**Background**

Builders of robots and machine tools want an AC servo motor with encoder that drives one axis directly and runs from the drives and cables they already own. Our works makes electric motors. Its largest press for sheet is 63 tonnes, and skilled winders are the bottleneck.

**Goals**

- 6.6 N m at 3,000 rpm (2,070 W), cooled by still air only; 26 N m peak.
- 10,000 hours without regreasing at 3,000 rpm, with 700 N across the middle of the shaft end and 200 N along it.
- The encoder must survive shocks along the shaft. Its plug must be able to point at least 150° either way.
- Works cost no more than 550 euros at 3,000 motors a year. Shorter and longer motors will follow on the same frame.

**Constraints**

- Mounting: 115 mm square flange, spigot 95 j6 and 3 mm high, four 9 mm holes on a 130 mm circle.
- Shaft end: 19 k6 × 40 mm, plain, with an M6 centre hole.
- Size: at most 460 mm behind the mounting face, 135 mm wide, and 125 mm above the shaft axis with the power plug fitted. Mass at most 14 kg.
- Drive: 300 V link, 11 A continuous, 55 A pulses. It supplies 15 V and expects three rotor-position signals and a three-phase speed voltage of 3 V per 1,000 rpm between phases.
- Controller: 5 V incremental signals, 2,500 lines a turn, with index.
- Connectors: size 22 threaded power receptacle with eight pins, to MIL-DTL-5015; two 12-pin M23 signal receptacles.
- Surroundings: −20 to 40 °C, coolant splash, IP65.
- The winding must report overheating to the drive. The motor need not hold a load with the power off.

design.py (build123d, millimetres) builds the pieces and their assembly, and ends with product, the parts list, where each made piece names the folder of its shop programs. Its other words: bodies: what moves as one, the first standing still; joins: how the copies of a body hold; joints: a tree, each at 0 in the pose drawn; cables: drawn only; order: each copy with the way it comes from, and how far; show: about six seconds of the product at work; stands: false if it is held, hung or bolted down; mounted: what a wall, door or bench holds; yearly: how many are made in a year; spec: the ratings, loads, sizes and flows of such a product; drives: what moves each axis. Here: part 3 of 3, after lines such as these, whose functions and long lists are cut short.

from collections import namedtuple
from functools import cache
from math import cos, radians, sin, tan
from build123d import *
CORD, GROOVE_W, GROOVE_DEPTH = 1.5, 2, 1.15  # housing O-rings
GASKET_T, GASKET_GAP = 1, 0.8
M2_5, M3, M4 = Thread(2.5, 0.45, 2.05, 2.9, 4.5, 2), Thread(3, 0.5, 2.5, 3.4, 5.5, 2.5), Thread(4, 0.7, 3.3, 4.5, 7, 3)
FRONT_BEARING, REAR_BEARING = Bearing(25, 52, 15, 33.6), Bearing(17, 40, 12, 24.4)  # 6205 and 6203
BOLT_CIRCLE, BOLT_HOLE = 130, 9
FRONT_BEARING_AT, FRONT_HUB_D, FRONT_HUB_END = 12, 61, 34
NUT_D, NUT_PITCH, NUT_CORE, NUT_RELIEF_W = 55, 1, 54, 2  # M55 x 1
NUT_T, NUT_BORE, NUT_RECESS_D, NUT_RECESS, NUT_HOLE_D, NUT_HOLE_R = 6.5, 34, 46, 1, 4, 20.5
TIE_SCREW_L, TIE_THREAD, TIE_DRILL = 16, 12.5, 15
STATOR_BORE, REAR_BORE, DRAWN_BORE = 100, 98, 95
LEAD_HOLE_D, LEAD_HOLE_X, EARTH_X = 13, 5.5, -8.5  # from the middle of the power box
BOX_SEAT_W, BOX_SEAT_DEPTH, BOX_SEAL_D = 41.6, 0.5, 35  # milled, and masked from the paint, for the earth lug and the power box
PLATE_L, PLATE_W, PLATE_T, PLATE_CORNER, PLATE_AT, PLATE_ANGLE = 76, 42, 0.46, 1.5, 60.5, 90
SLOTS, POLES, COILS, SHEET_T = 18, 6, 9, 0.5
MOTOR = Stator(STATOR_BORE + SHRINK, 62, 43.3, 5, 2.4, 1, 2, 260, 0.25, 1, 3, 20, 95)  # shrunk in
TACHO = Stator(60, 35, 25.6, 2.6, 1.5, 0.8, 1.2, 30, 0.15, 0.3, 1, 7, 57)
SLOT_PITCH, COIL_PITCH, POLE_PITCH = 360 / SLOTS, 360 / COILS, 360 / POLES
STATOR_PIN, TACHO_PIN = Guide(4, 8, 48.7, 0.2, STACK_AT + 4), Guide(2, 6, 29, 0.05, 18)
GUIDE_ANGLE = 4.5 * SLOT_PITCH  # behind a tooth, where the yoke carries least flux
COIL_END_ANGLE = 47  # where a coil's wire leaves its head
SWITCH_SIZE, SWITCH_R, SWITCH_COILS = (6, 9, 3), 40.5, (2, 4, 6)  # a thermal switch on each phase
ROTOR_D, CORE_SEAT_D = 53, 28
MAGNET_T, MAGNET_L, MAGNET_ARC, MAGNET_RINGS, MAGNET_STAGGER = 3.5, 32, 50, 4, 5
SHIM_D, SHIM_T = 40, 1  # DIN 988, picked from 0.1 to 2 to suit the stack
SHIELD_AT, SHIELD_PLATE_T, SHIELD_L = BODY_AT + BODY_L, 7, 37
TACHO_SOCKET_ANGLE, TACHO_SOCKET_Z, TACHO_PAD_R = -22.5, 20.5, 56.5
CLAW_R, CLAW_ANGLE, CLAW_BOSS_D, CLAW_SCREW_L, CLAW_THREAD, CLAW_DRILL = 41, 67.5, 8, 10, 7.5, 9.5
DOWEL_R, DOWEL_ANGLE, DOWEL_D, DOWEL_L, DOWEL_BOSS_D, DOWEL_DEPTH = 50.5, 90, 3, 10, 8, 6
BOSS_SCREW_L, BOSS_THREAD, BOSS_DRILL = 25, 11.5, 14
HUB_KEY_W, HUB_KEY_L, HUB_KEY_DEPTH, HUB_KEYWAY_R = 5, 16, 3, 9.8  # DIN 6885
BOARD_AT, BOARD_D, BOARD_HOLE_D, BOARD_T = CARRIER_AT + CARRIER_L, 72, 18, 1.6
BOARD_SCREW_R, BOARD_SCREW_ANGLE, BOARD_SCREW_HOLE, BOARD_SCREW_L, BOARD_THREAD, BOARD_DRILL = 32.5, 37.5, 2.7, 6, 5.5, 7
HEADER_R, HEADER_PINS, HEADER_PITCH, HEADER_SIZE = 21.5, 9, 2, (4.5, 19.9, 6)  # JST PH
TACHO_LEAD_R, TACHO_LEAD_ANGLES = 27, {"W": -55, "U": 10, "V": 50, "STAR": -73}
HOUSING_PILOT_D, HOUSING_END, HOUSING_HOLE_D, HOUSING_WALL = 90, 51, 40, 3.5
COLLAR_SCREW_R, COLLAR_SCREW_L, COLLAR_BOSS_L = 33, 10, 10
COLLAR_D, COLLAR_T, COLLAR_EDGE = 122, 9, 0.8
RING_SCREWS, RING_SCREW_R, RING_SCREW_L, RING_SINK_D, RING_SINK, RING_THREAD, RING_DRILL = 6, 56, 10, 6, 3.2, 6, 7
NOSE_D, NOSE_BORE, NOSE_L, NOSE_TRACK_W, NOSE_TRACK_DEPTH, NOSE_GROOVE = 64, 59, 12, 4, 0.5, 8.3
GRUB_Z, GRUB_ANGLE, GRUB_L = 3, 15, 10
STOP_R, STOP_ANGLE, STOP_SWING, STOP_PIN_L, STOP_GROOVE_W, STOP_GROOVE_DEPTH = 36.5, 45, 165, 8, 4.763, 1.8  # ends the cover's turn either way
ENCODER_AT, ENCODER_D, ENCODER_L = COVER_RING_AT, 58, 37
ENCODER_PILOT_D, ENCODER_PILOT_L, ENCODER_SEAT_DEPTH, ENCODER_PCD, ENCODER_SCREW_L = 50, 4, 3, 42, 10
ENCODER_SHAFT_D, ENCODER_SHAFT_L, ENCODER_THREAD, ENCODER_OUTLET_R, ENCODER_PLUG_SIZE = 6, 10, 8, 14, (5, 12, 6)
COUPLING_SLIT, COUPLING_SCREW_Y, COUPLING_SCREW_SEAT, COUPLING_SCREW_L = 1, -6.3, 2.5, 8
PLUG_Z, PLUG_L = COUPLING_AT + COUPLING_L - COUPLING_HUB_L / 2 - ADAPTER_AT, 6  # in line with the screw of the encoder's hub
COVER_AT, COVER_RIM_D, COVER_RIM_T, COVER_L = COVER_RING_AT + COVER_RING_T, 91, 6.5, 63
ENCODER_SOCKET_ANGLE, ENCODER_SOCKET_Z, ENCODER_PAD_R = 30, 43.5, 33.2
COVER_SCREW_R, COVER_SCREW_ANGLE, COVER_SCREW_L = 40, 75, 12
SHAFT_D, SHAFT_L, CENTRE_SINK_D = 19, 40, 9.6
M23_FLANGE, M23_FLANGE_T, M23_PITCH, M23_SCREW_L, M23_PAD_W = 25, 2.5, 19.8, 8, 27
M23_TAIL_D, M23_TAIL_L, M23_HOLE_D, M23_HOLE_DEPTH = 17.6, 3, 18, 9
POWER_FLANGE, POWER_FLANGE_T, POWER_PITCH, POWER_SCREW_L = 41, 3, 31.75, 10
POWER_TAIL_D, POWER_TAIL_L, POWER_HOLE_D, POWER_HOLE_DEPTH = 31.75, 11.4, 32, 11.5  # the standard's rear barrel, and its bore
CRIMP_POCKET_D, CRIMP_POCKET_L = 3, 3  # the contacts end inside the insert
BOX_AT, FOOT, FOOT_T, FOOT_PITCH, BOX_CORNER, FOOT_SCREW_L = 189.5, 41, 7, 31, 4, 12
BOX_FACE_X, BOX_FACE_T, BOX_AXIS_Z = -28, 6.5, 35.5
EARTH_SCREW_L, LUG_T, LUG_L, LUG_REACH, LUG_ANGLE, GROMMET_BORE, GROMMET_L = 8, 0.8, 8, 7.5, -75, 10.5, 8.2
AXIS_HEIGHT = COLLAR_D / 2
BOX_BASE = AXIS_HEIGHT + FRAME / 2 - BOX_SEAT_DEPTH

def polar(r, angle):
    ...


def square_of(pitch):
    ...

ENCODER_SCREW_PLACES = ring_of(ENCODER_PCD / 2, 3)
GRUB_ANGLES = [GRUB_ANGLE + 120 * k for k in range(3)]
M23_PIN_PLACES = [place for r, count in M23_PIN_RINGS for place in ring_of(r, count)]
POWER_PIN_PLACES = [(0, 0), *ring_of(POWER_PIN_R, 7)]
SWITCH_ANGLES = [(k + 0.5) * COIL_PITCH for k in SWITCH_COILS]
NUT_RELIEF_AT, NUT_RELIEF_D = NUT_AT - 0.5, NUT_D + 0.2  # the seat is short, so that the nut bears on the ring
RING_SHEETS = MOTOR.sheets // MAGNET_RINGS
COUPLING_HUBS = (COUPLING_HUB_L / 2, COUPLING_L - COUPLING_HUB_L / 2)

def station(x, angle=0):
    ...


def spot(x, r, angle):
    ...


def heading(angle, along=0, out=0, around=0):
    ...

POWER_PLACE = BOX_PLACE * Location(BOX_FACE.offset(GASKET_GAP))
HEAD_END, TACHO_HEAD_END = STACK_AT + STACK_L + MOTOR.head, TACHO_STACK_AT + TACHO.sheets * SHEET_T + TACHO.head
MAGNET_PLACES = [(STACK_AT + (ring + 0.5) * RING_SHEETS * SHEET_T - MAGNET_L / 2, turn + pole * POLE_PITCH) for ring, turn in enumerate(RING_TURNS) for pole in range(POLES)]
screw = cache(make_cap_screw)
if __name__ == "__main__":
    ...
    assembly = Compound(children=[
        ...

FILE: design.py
        *[POWER_PLACE * Pos(*hole, POWER_FLANGE_T) * screw(M3, POWER_SCREW_L) for hole in square_of(POWER_PITCH)],  # Power screw
    ])


def copies(name, count, first=1):
    return [f"{name}-{k}" for k in range(first, first + count)]


def made(folder, material, finish, **more):
    return {"folder": folder, "material": material, "finish": finish, **more}


def bought(name, material, finish, **more):
    return {"bought": name, "material": material, "finish": finish, **more}


def cap_screw(t, length):
    return {"bought": f"ISO4762 M{t.d}x{length}", "finish": "blackened steel"}


def o_ring(bore):
    """On a spigot, the stock size 4 under its diameter is stretched 2 to 3%."""
    return bought(f"O-ring {bore} x {CORD}, FKM 75 Shore A", "rubber FKM", "black rubber")


def aramid(name, grams):
    return bought(name, "PET", "#e8e0c8 plastic", grams=grams)


def thread(t, start, end, male=False):
    return {"male": male, "d": t.d, "pitch": t.pitch, "from": list(start), "to": list(end)}


def nut_thread(z0, z1, male):
    return {"male": male, "d": NUT_D, "pitch": NUT_PITCH, "from": [0, 0, z0], "to": [0, 0, z1]}


def put(names, way=None, travel=0, **more):
    names = [names] if isinstance(names, str) else names
    return {"put": names, **({"from": way, "travel": travel} if way else {}), **more}


def one_by_one(names, way, travel):
    return [put(name, way, travel) for name in names]


def group(name, *steps):
    return {"group": name, "steps": list(steps)}


def lead(d, finish, *points):
    return {"d": d, "finish": finish, "through": [["housing", *point] for point in points]}


def coil_start(s, k, x):
    return spot(x, (s.bore / 2 + s.root) / 2 + 1, k * COIL_PITCH)


def coil_end(s, k, x):
    return spot(x, (s.root + s.head_d / 2) / 2, k * COIL_PITCH + COIL_END_ANGLE)


def links(s, x, d, rise, finish):
    """Coil to coil within each phase, and the star point, behind the rear head."""
    r = (s.bore / 2 + s.root) / 2 + 2
    a = lambda k: k * COIL_PITCH + COIL_END_ANGLE
    series = [lead(d, finish, [coil_end(s, k, x), heading(a(k), 1, 0, 1.5)], [spot(x + rise, r, a(k) + 36), heading(a(k) + 36, 0, -0.1, 1)],
                   [coil_start(s, k + 3, x), heading((k + 3) * COIL_PITCH, -1, 0, 1.5)]) for k in range(-1, 5)]
    star = [lead(d, finish, [coil_end(s, k, x), heading(a(k), 1, 0, 2)], [coil_end(s, k + 1, x), heading(a(k + 1), -1, 0, 2)]) for k in (5, 6)]
    return series + star


def at_switch(k, side, way):
    """The terminal on that side of a thermal switch, for a lead that runs that way round the head."""
    angle = SWITCH_ANGLES[k]
    return [list((station(HEAD_END + SWITCH_SIZE[2] / 2, angle) * Pos(SWITCH_R + 1, side * SWITCH_SIZE[1] / 2)).position), heading(angle, 0, 0, way)]


def along_head(angle, way, rise=SWITCH_SIZE[2] / 2):
    return [spot(HEAD_END + rise, SWITCH_R + 1.5, angle), heading(angle, 0, 0, way)]


def power_contact(pin, depth):
    up, side = POWER_PIN_PLACES[pin]
    return [INSERT_BACK - depth, side, BOX_BASE + BOX_AXIS_Z + up]


def to_power_pin(pin, x, y, top, r):
    """From below at x and y over a bow, into the insert and to the crimp of that pin."""
    side = POWER_PIN_PLACES[pin][1]
    return [[[x, y, BOX_BASE + top - r], UP], [[x - r, (y + side) / 2, BOX_BASE + top], FRONT], [power_contact(pin, 0), FRONT], [power_contact(pin, CRIMP_POCKET_L), FRONT]]


def through_grommet(pin, dx, y, top):
    x = BOX_AT + LEAD_HOLE_X + dx
    return [[[x, y, BOX_BASE - GROMMET_L], UP], [[x, y, BOX_BASE + 2], UP], *to_power_pin(pin, x, y, top, 9)]


def coil_in_slot(k):
    return (k if k % 2 == 0 else k - 3) // 2 % COILS + 1


def lay_papers(k, *ways):
    return [put(f"{end} phase paper-{k}", way, 25) for end, way in zip(("Front", "Rear"), ways)]


def behind_encoder(z, r, turn, **way):
    angle = ENCODER_SOCKET_ANGLE + turn
    return [spot(COVER_AT + ENCODER_SOCKET_Z + z, r, angle), heading(angle, **way)]


UP, FRONT, REAR = [0, 0, 1], [-1, 0, 0], [1, 0, 0]
TACHO_OUT, ENCODER_OUT = heading(TACHO_SOCKET_ANGLE, 0, 1), heading(ENCODER_SOCKET_ANGLE, 0, 1)
STATOR_SHEETS, TACHO_SHEETS = copies("Stator sheet", MOTOR.sheets), copies("Tacho sheet", TACHO.sheets)
ROTOR_SHEETS = [*copies("Outer rotor sheet", RING_SHEETS), *copies("Rotor sheet", 2 * RING_SHEETS), *copies("Outer rotor sheet", RING_SHEETS, RING_SHEETS + 1)]
MAGNETS = copies("Rotor magnet", MAGNET_RINGS * POLES)
POWER_UNIT = ["Power receptacle-1", "Power insert-1", *copies("Power pin", len(POWER_PIN_PLACES))]
SIGNAL_UNITS = [[f"Signal receptacle-{k + 1}", f"Signal insert-{k + 1}", *copies("Signal pin", len(M23_PIN_PLACES), k * len(M23_PIN_PLACES) + 1)] for k in range(2)]
POWER_NAME = "power receptacle MS3102 22-23P, 8 crimp pins size 12, earth pin bonded to the shell, 23 A, 500 V"
SIGNAL_NAME = "signal receptacle M23, square flange, 12 pins"
ENCODER_NAME = "incremental encoder 58 mm, synchro flange, 2500 lines, 5 V 0.6 W"
PAINT, SHEET_STEEL, DIE_CAST, BAR = "#222228 paint", "electrical steel M400-50A", "aluminium A380", "aluminium 6061-T6"
BACK = BOARD_AT + BOARD_T + HEADER_SIZE[2] + 2
TAIL = M23_TAIL_L - GASKET_GAP
INSERT_BACK = BOX_AT + BOX_FACE_X - GASKET_GAP + POWER_TAIL_L
SLEEVE, EARTH_PIN = "#d8c890 plastic", 6

product = {
    "name": "AC servo motor, frame 115, with tachogenerator and encoder",
    "yearly": 3000,
    "pieces": {
        "Body": made("body", "aluminium 6063-T6", PAINT),
        # The flange's rim is painted and its face left bare; one finish for both
        "Flange": made("flange", DIE_CAST, "aluminium", threads=[nut_thread(FRONT_HUB_END, NUT_RELIEF_AT + NUT_RELIEF_W, False)]),
        "Bearing nut": made("bearing_nut", "free-cutting steel 11SMnPb30", "blackened steel", threads=[nut_thread(0, NUT_T, True)]),
        "Rear shield": made("rear_shield", DIE_CAST, PAINT),
        "Tacho housing": made("tacho_housing", DIE_CAST, PAINT),
        "Collar": made("collar", BAR, PAINT),
        "Clamp ring": made("clamp_ring", BAR, PAINT),
        "Damping ring": made("damping_ring", "rubber NBR", "black rubber"),
        "Adapter": made("adapter", DIE_CAST, PAINT),
        "Cover ring": made("cover_ring", BAR, PAINT),
        "Encoder cover": made("encoder_cover", DIE_CAST, PAINT),
        "Power box": made("power_box", DIE_CAST, PAINT),
        "Rating plate": made("rating_plate", "aluminium 5052-H32", "#34343c paint"),
        "Shaft": made("shaft", "steel C45", "steel"),
        "Stator sheet": made("stator_sheet", SHEET_STEEL, "steel"),
        "Rotor sheet": made("rotor_sheet", SHEET_STEEL, "steel"),
        "Outer rotor sheet": made("outer_rotor_sheet", SHEET_STEEL, "steel"),
        "Tacho sheet": made("tacho_sheet", SHEET_STEEL, "steel"),
        "Slot wedge": made("slot_wedge", "phenolic laminate", "brown plastic"),  # the glass-cloth grade, for 155 C
        "Rotor end plate": made("end_plate", BAR, "aluminium"),
        "Tacho hub": made("tacho_hub", "free-cutting steel 11SMnPb30", "blackened steel"),
        "Tacho carrier": made("tacho_carrier", BAR, "aluminium"),
        "Tacho claw": made("tacho_claw", "free-cutting steel 11SMnPb30", "zinc steel"),
        "Diffuser ring": made("diffuser_ring", "steel DC01", "zinc steel"),
        "Hall board": made("hall_board", "FR4", "green plastic"),
        "Housing gasket": made("housing_gasket", "rubber FKM", "black rubber"),
        # 60 turns a phase in a gap field of 0.7 T give 0.61 N m/A cold and 0.6 hot: 6.6 N m at 11 A, and 195 V at 3000 rpm.
        # The wire is bought and wound here; each coil is drawn as one solid
        "Stator coil": bought("enamelled copper wire 1.0 mm, class H, 20 turns of two strands", "copper", "copper", grams=110),
        "Tacho coil": bought("enamelled copper wire 0.4 mm, class H, 21 turns", "copper", "copper", grams=2.1),  # 63 turns a phase: 3 V at 1000 rpm across two phases
        "Slot liner": aramid("aramid and polyester slot liner 0.25 mm, creased", 1.3),
        "Tacho liner": aramid("aramid and polyester slot liner 0.15 mm, creased", 0.1),
        "Front phase paper": aramid("aramid and polyester phase separator 0.3 mm, cut and creased", 0.2),
        "Rear phase paper": aramid("aramid and polyester phase separator 0.3 mm, cut and creased the other way", 0.2),
        "Head tape": bought("woven glass insulating and lacing tape 0.2 mm, two layers", "glass fibre", SLEEVE, grams=5),
        "Thermal switch": bought("winding thermal switch 140 C, normally closed, in a 4 kV insulating cap, with sleeved leads", "PBT-GF30", "white plastic", grams=1),
        # Twelve magnets have north outside and twelve south, pole by pole in turn; listed as one piece
        "Rotor magnet": bought("samarium-cobalt arc magnet Sm2Co17, 3.5 x 32, 50 degrees", "samarium cobalt", "dark grey paint", grams=23),
        "Rotor wrap": bought("resin-impregnated glass banding tape 0.2 x 20", "glass fibre", "#d8c890 plastic", grams=18),
        # The tacho's ring loses 0.035% a kelvin, 2.5% from cold to hot. It is magnetised on its hub, in a fixture that takes the keyway.
        "Tacho magnet": bought("resin-bonded samarium-cobalt ring magnet, 0.6 T, six poles, 33.4 x 26 x 24", "samarium cobalt", "dark grey paint", grams=50),
        "Front bearing inner ring": {"bought": "BEARING 6205"},
        "Front bearing outer ring": {"bought": "BEARING 6205"},
        "Rear bearing inner ring": {"bought": "BEARING 6203"},
        "Rear bearing outer ring": {"bought": "BEARING 6203"},
        "Front circlip": bought("circlip DIN 471 25x1.2", "spring steel", "blackened steel", flexible=True),

        "Rear circlip": bought("circlip DIN 471 17x1", "spring steel", "blackened steel", flexible=True),
        "Core circlip": bought("circlip DIN 471 28x1.5", "spring steel", "blackened steel", flexible=True),
        "Core shim": bought(f"shim ring DIN 988 {CORE_SEAT_D}x{SHIM_D}x{SHIM_T}", "steel DC01", "steel"),
        "Tacho circlip": bought("circlip DIN 471 15x1", "spring steel", "blackened steel", flexible=True),
        "Tacho key": bought(f"parallel key DIN 6885 A {HUB_KEY_W}x{HUB_KEY_W}x{HUB_KEY_L}", "steel C45", "steel"),
        "Wave spring": bought("bearing preload wave spring for a 40 bore, 0.46 thick, 5 high, 85 N at 2.5", "spring steel", "blackened steel", flexible=True),
        "Shaft seal": bought("radial shaft seal DIN 3760 25x40x7 FKM", "rubber FKM", "#4a1c18 rubber"),
        "Flange O ring": o_ring(STATOR_BORE - 4),
        "Shield O ring": o_ring(REAR_BORE - 4),
        "Collar O ring": o_ring(HOUSING_PILOT_D - 4),
        "Cover O ring": o_ring(NOSE_D - 4),
        "Bearing O ring": o_ring(REAR_BEARING.outer),
        "Box O ring": o_ring(BOX_SEAL_D),
        "Grommet": bought("sleeve grommet 13 x 10.5", "silicone", "black rubber"),
        "Coupling": bought("bellows coupling 19 x 25 with clamp hubs, bores 8 and 6, 0.2 radial offset", "stainless steel 304", "stainless steel", grams=16,
                           threads=[thread(M2_5, (COUPLING_SLIT / 2, COUPLING_SCREW_Y, z), (7, COUPLING_SCREW_Y, z)) for z in COUPLING_HUBS]),
        "Encoder": bought(ENCODER_NAME, BAR, "aluminium", grams=240, threads=[thread(M4, (*place, 0), (*place, ENCODER_THREAD)) for place in ENCODER_SCREW_PLACES]),
        "Encoder shaft": bought(ENCODER_NAME, "stainless steel 303", "stainless steel", grams=6),
        "Encoder plug": bought("keyed encoder plug, 12 ways, 1.27 pitch", "PBT-GF30", "black plastic", grams=1),
        "Board header": bought("header JST B9B-PH-K, 9 ways", "PA6", "white plastic", grams=0.5),
        "Board plug": bought("keyed plug JST PHR-9, 9 ways", "PA6", "white plastic", grams=0.5),
        "Power receptacle": bought(POWER_NAME, BAR, "nickel"),
        "Power insert": bought(POWER_NAME, "PBT-GF30", "#4a3428 plastic"),
        "Power pin": bought(POWER_NAME, "brass C360", "silver"),
        "Power gasket": bought("flange gasket for a shell 22 receptacle", "rubber CR", "black rubber"),
        "Signal receptacle": bought(SIGNAL_NAME, "brass C360", "nickel"),
        "Signal insert": bought(SIGNAL_NAME, "PBT-GF30", "#5a2c18 plastic"),
        "Signal pin": bought(SIGNAL_NAME, "brass C360", "gold"),
        "Signal gasket": bought("flange gasket for an M23 receptacle", "rubber FKM", "black rubber"),
        "Earth lug": bought("toothed self-locking ring cable lug M4, 1.5 mm2, angled", "copper", "tin"),
        "Dowel": {"bought": f"ISO2338 {DOWEL_D}x{DOWEL_L}"},
        "Stator pin": {"bought": f"ISO2338 {STATOR_PIN.d}x{STATOR_PIN.length}"},
        "Tacho pin": {"bought": f"ISO2338 {TACHO_PIN.d}x{TACHO_PIN.length}"},
        "Stop pin": {"bought": f"ISO2338 {DOWEL_D}x{STOP_PIN_L}"},
        "Screw plug": {"bought": f"ISO4026 M6x{PLUG_L}", "finish": "blackened steel"},
        "Ring set screw": {"bought": f"ISO4026 M3x{GRUB_L}", "finish": "blackened steel"},
        # The earth screw goes in dry, the plug with sealant, and every other screw and the bearing nut with medium thread locker; no join stands for these
        "Shield screw": cap_screw(M4, TIE_SCREW_L),
        "Housing screw": cap_screw(M4, BOSS_SCREW_L),
        "Collar screw": cap_screw(M4, COLLAR_SCREW_L),
        "Encoder screw": cap_screw(M4, ENCODER_SCREW_L),
        "Earth screw": {**cap_screw(M4, EARTH_SCREW_L), "finish": "zinc steel"},
        "Claw screw": cap_screw(M3, CLAW_SCREW_L),
        "Clamp screw": cap_screw(M3, RING_SCREW_L),
        "Cover screw": cap_screw(M3, COVER_SCREW_L),
        "Box screw": cap_screw(M3, FOOT_SCREW_L),
        "Power screw": cap_screw(M3, POWER_SCREW_L),
        "Board screw": cap_screw(M2_5, BOARD_SCREW_L),
        "Coupling screw": cap_screw(M2_5, COUPLING_SCREW_L),
        "Signal screw": cap_screw(M2_5, M23_SCREW_L),
    },
    "bodies": {
        "housing": ["Body-1"],
        "rotor": ["Shaft-1", *ROTOR_SHEETS, *MAGNETS, *copies("Rotor end plate", 2), "Rotor wrap-1", "Front bearing inner ring-1", "Rear bearing inner ring-1",
                  "Front circlip-1", "Rear circlip-1", "Core shim-1", "Core circlip-1", "Tacho circlip-1", "Tacho key-1", "Tacho hub-1",
                  "Tacho magnet-1", "Diffuser ring-1", "Coupling-1", *copies("Coupling screw", 2), "Encoder shaft-1"],
    },
    "joins": [
        ["Rating plate-1", "Body-1", "glue"],
        *[[sheet, "Body-1", "press"] for sheet in STATOR_SHEETS],  # shrunk in, with the body at 180 C
        ["Stator pin-1", "Body-1", "press"],
        *[[a, b, "glue"] for stack in (STATOR_SHEETS, ROTOR_SHEETS, TACHO_SHEETS) for a, b in zip(stack, stack[1:])],  # bonding varnish
        *[[f"Slot liner-{k + 1}", f"Stator coil-{coil_in_slot(k)}", "glue"] for k in range(SLOTS)],  # impregnating resin
        *[[f"Slot wedge-{k + 1}", f"Slot liner-{k + 1}", "glue"] for k in range(SLOTS)],
        *[[liner, STATOR_SHEETS[0], "glue"] for liner in copies("Slot liner", SLOTS)],  # the resin bonds them to every sheet
        *[[f"{end} phase paper-{k + 1}", f"Stator coil-{k + 1}", "glue"] for end in ("Front", "Rear") for k in range(COILS)],
        *[[tape, coil, "glue"] for tape in copies("Head tape", 2) for coil in copies("Stator coil", COILS)],
        *[[f"Thermal switch-{k + 1}", f"Stator coil-{coil + 1}", "glue"] for k, coil in enumerate(SWITCH_COILS)],
        *[[piece, "Shaft-1", "press"] for piece in (*ROTOR_SHEETS, *copies("Rotor end plate", 2), "Front bearing inner ring-1", "Rear bearing inner ring-1", "Tacho hub-1")],
        ["Rotor end plate-1", ROTOR_SHEETS[0], "glue"],
        ["Rotor end plate-2", ROTOR_SHEETS[-1], "glue"],
        *[[name, ROTOR_SHEETS[int((k // POLES + 0.5) * RING_SHEETS)], "glue"] for k, name in enumerate(MAGNETS)],  # to every sheet under it
        *[["Rotor wrap-1", name, "glue"] for name in MAGNETS],
        ["Shaft seal-1", "Flange-1", "press"],
        ["Tacho magnet-1", "Tacho hub-1", "glue"],
        ["Diffuser ring-1", "Tacho magnet-1", "glue"],
        *[[sheet, "Tacho carrier-1", "glue"] for sheet in TACHO_SHEETS],
        *[[liner, TACHO_SHEETS[0], "glue"] for liner in copies("Tacho liner", SLOTS)],  # varnished to every sheet
        *[[f"Tacho liner-{k + 1}", f"Tacho coil-{coil_in_slot(k)}", "glue"] for k in range(SLOTS)],
        ["Tacho pin-1", "Tacho carrier-1", "press"],
        ["Board header-1", "Hall board-1", "solder"],
        ["Board plug-1", "Board header-1", "press"],
        ["Encoder plug-1", "Encoder-1", "press"],
        *[[name, "Rear shield-1", "press"] for name in copies("Dowel", 2)],
        *[[name, "Collar-1", "press"] for name in copies("Dowel", 2, 3)],
        *[["Coupling-1", name, "clamp"] for name in ("Shaft-1", "Encoder shaft-1")],
        ["Stop pin-1", "Cover ring-1", "press"],
        ["Grommet-1", "Body-1", "press"],
        *[[name, insert, "press"] for shell, insert, *pins in (POWER_UNIT, *SIGNAL_UNITS) for name in (shell, *pins)],
    ],
    "joints": [{"name": "shaft", "type": "hinge", "on": "housing", "moves": "rotor", "at": [0, 0, AXIS_HEIGHT], "axis": REAR}],
    "drives": [{"joint": "shaft", "by": ["Stator coil-1", "Rotor magnet-1"], "rated": 6.6, "peak": 26, "speed": 3000 * 6, "brake": False}],
    # The drive stands in its own cabinet, with the fuses and the current limit; its stop circuit brakes the motor and then opens the contactor.
    # 300 V link, 11 A, pulses of 55 A: the drive's three half bridges -> power receptacle -> three 1.5 mm2 leads -> coils in star.
    # The two signal harnesses are each drawn as one round cable that ends at the receptacle's insert
    # Earth: the receptacle's earth pin, which is bonded to its shell -> lug on the body's bare seat. The box's bare foot is screwed to the same seat, metal on metal.
    # Thermal switches: power receptacle -> the three in series -> the drive's monitoring input. The links and the star point run in glass sleeving.
    # The power leads are crimped to their pins and drawn through the box before it is screwed down; the pins then click into the insert from behind.
    # For that each lead is 60 longer, in a loop that is folded into the box and left undrawn
    # 15 V, 100 mA from the drive: tacho receptacle -> 9-way harness -> Hall board; back come three Hall signals, three tacho phases and their star point.
    # 5 V, 120 mA from the controller: encoder receptacle -> 12-way harness -> encoder; back come A, B and index with their inverses.
    "cables": [
        lead(2.4, "red plastic", [coil_start(MOTOR, -1, HEAD_END), heading(-COIL_PITCH, 1, 0, 1.5)],
             [[HEAD_END + 5, 12, AXIS_HEIGHT + 38], [0, -0.8, 0.6]], *through_grommet(4, 1.5, 3, 33)),
        lead(2.4, "white plastic", [spot(HEAD_END, MOTOR.bore / 2 + 4, 0), heading(0, 1, 1)], *through_grommet(0, 3.5, 0, 39)),
        lead(2.4, "blue plastic", [coil_start(MOTOR, 1, HEAD_END), heading(COIL_PITCH, 1, 0, -1.5)],
             [[HEAD_END + 5, -12, AXIS_HEIGHT + 38], [0, 0.8, 0.6]], *through_grommet(5, 1.5, -3, 33)),
        *links(MOTOR, HEAD_END, 2.2, 7.5, SLEEVE),
        *[lead(1.2, "white plastic", at_switch(k, 1, 1), along_head(SWITCH_ANGLES[k] + COIL_PITCH, 1), at_switch(k + 1, -1, 1)) for k in (0, 1)],
        *[lead(1.2, "white plastic", at_switch(k, way, way), along_head(-way * POLE_PITCH, way), along_head(-way * 22, way, 3), *through_grommet(pin, -0.5, way * 0.8, 46))
          for k, way, pin in ((0, -1, 7), (2, 1, 2))],
        lead(2.4, "#9ac020 plastic", [[BOX_AT + EARTH_X + polar(LUG_REACH, LUG_ANGLE)[0], polar(LUG_REACH, LUG_ANGLE)[1], BOX_BASE + LUG_L], UP],
             *to_power_pin(EARTH_PIN, BOX_AT + LEAD_HOLE_X, -9, 39, 9)),
        *links(TACHO, TACHO_HEAD_END, 0.4, 1.2, "copper"),
        *[lead(0.4, "copper", [start, REAR], [spot(BOARD_AT, TACHO_LEAD_R, angle), REAR])
          for start, angle in zip([*[coil_start(TACHO, k, TACHO_HEAD_END) for k in (-1, 0, 1)], coil_end(TACHO, 6, TACHO_HEAD_END)], TACHO_LEAD_ANGLES.values())],
        lead(3.2, "grey plastic", [spot(SHIELD_AT + TACHO_SOCKET_Z, TACHO_PAD_R - TAIL, TACHO_SOCKET_ANGLE), heading(TACHO_SOCKET_ANGLE, 0, -1)],
             [spot(SHIELD_AT + TACHO_SOCKET_Z + 12, HEADER_R + 21, TACHO_SOCKET_ANGLE), REAR], [spot(BACK + 2, HEADER_R + 22, TACHO_SOCKET_ANGLE), REAR],
             [spot(BACK + 13, HEADER_R + 11, TACHO_SOCKET_ANGLE), heading(TACHO_SOCKET_ANGLE, 0, -1)], [spot(BACK + 2, HEADER_R, TACHO_SOCKET_ANGLE), FRONT],
             [spot(BACK, HEADER_R, TACHO_SOCKET_ANGLE), FRONT]),
        lead(3.2, "grey plastic", [spot(ENCODER_AT + ENCODER_L + 1, ENCODER_OUTLET_R, ENCODER_SOCKET_ANGLE), REAR],
             behind_encoder(6, 19, 50, along=0.2, out=0.3, around=1), behind_encoder(8, 21, 115, around=1), behind_encoder(7, 17, 175, along=-0.1, out=-0.7, around=0.7),
             behind_encoder(3, 0, 0, along=-0.15, out=1, around=0.3), behind_encoder(0, 20, 0, out=1),
             behind_encoder(0, ENCODER_PAD_R - TAIL, 0, out=1)),  # the loop lets the cover come off, and turn to either of its stops
    ],
    "order": [
        put("Body-1"),
        group("stator",
              put(STATOR_SHEETS[0]), *one_by_one(STATOR_SHEETS[1:], REAR, 2),
              put(copies("Slot liner", SLOTS), REAR, 150),
              put("Stator coil-1", in_place="wound"), *lay_papers(COILS, UP, UP),
              *[step for k in range(1, COILS) for step in (*lay_papers(k, FRONT, REAR), put(f"Stator coil-{k + 1}", in_place="wound"))],
              put(copies("Slot wedge", SLOTS), REAR, 170),
              put(copies("Thermal switch", len(SWITCH_COILS)), REAR, 15),
              *[put(name, in_place="wound") for name in copies("Head tape", 2)]),
        put("Stator pin-1", heading(GUIDE_ANGLE, 0, 1), 15),
        put("@stator", FRONT, 200),
        put("Grommet-1", UP, 20),
        group("rotor stack", put(ROTOR_SHEETS[0]), *one_by_one(ROTOR_SHEETS[1:], REAR, 2)),
        group("rotor",
              put("Shaft-1"),
              put("Rotor end plate-1", REAR, 300), put("@rotor stack", REAR, 300), put("Rotor end plate-2", REAR, 170),
              put("Core shim-1", REAR, 160), put("Core circlip-1", REAR, 160),
              *[put(name, heading(angle, 0, 1), 20) for name, (_, angle) in zip(MAGNETS, MAGNET_PLACES)],
              put("Rotor wrap-1", in_place="wound"),  # then balanced to G2.5 by drilling the end plates; the holes are left undrawn
              put(["Rear bearing inner ring-1", "Rear bearing outer ring-1"], REAR, 130),
              put("Rear circlip-1", REAR, 120)),
        group("drive end",
              put("Flange-1"),
              put(["Front bearing inner ring-1", "Front bearing outer ring-1"], REAR, 30),
              put("Bearing nut-1", REAR, 15),
              put("Flange O ring-1", REAR, 30),
              put("@rotor", REAR, 80),
              put("Front circlip-1", FRONT, 60),
              put("Shaft seal-1", FRONT, 60)),
        put("@drive end", FRONT, 330),
        put(copies("Shield screw", 4), FRONT, 30),
        group("rear end",
              put("Rear shield-1"),
              put("Shield O ring-1", FRONT, 20),
              put("Wave spring-1", FRONT, 25),
              put("Bearing O ring-1", FRONT, 20),
              put(copies("Dowel", 2), REAR, 15),
              put("Signal gasket-1", TACHO_OUT, 10),
              put(SIGNAL_UNITS[0], TACHO_OUT, 15),
              put(copies("Signal screw", 4), TACHO_OUT, 35)),
        put("@rear end", REAR, 130),
        put(copies("Shield screw", 4, 5), REAR, 50),
        group("tacho rotor", put("Tacho hub-1"), put("Tacho magnet-1", REAR, 30), put("Diffuser ring-1", REAR, 30)),
        put("Tacho key-1", heading(180, 0, 1), 8),
        put("@tacho rotor", REAR, 100),
        put("Tacho circlip-1", REAR, 70),
        group("tacho stack",
              put(TACHO_SHEETS[0]), *one_by_one(TACHO_SHEETS[1:], REAR, 2),
              put(copies("Tacho liner", SLOTS), REAR, 20),
              *[put(name, in_place="wound") for name in copies("Tacho coil", COILS)]),
        group("board", put("Hall board-1"), put("Board header-1", REAR, 10)),
        group("tacho stator",
              put("Tacho carrier-1"),
              put("Tacho pin-1", heading(GUIDE_ANGLE, 0, 1), 10),
              put("@tacho stack", REAR, 40),
              put("@board", REAR, 15),
              put(copies("Board screw", 3), REAR, 15)),
        put("@tacho stator", REAR, 100),
        put(copies("Tacho claw", 3), REAR, 40),
        put(copies("Claw screw", 3), REAR, 45),
        put("Board plug-1", REAR, 15),
        put("Housing gasket-1", REAR, 80),
        put("Tacho housing-1", REAR, 80),
        put(copies("Housing screw", 4), REAR, 65),
        put("Collar O ring-1", REAR, 30),
        put("Collar-1", REAR, 35),
        put(copies("Collar screw", 4), REAR, 25),
        put(copies("Dowel", 2, 3), REAR, 15),
        group("coupling", put("Coupling-1"), put(copies("Coupling screw", 2), heading(180, 0, 1), 20)),
        put("@coupling", REAR, 15),  # its front hub is clamped here, in the open
        put("Damping ring-1", REAR, 45),
        group("encoder mount", put("Adapter-1"), put(["Encoder-1", "Encoder shaft-1"], REAR, 30), put(copies("Encoder screw", 3), FRONT, 45)),
        put("@encoder mount", REAR, 40),
        put("Damping ring-2", REAR, 80),
        put("Clamp ring-1", REAR, 80),
        put(copies("Clamp screw", RING_SCREWS), REAR, 20),
        put("Screw plug-1", heading(180, 0, 1), 25),  # first the shaft is turned until the rear hub's screw faces this hole, and a straight key clamps it
        group("cover ring", put("Cover ring-1"), put("Stop pin-1", REAR, 15)),
        put("@cover ring", REAR, 45),
        *[put(f"Ring set screw-{k + 1}", heading(angle, 0, 1), 20) for k, angle in enumerate(GRUB_ANGLES)],
        put("Cover O ring-1", REAR, 35),
        put("Encoder plug-1", REAR, 15),
        group("cover",
              put("Encoder cover-1"),
              put("Signal gasket-2", ENCODER_OUT, 10),
              put(SIGNAL_UNITS[1], ENCODER_OUT, 15),
              put(copies("Signal screw", 4, 5), ENCODER_OUT, 35)),
        put("@cover", REAR, 40),
        put(copies("Cover screw", 3), REAR, 70),
        put("Earth lug-1", UP, 15),
        put("Earth screw-1", UP, 20),
        put("Box O ring-1", UP, 15),
        put("Power box-1", UP, 20),
        put(["Box screw-1", "Box screw-4"], UP, 65),
        put("Box screw-2", path=[[0, 0, FOOT_SCREW_L + 0.4], [0, 15, 0]]),
        put("Box screw-3", path=[[0, 0, FOOT_SCREW_L + 0.4], [0, -15, 0]]),
        put("Power gasket-1", FRONT, 10),
        put(POWER_UNIT, FRONT, 20),
        put(copies("Power screw", 4), FRONT, 35),
        put("Rating plate-1", heading(PLATE_ANGLE, 0, 1), 10),
    ],
    "show": [
        {"move": {"shaft": 90}, "seconds": 0.8},
        {"move": {"shaft": 270}, "seconds": 0.8},
        {"move": {"shaft": -180}, "seconds": 1.4},
        {"move": {"shaft": 1440}, "seconds": 3, "steady": True},
    ],
    "stands": False,
    "mounted": ["Flange-1"],
    "spec": {
        "size": [SHAFT_L + COVER_AT + COVER_L, COLLAR_D, BOX_BASE + BOX_AXIS_Z + POWER_FLANGE / 2],
        "grams": 12700,
        "volts": 300,
        "watts": 2070,
        "ip": 65,
        "mates": [["Flange-1", f"PCD {BOLT_CIRCLE}"]],
        "loads": [{"joint": "shaft", "newton_metres": 26}, {"on": "Shaft-1", "newtons": 700, "way": [0, 0, -1], "at": [-SHAFT_L / 2, 0, AXIS_HEIGHT]}],
    },
}
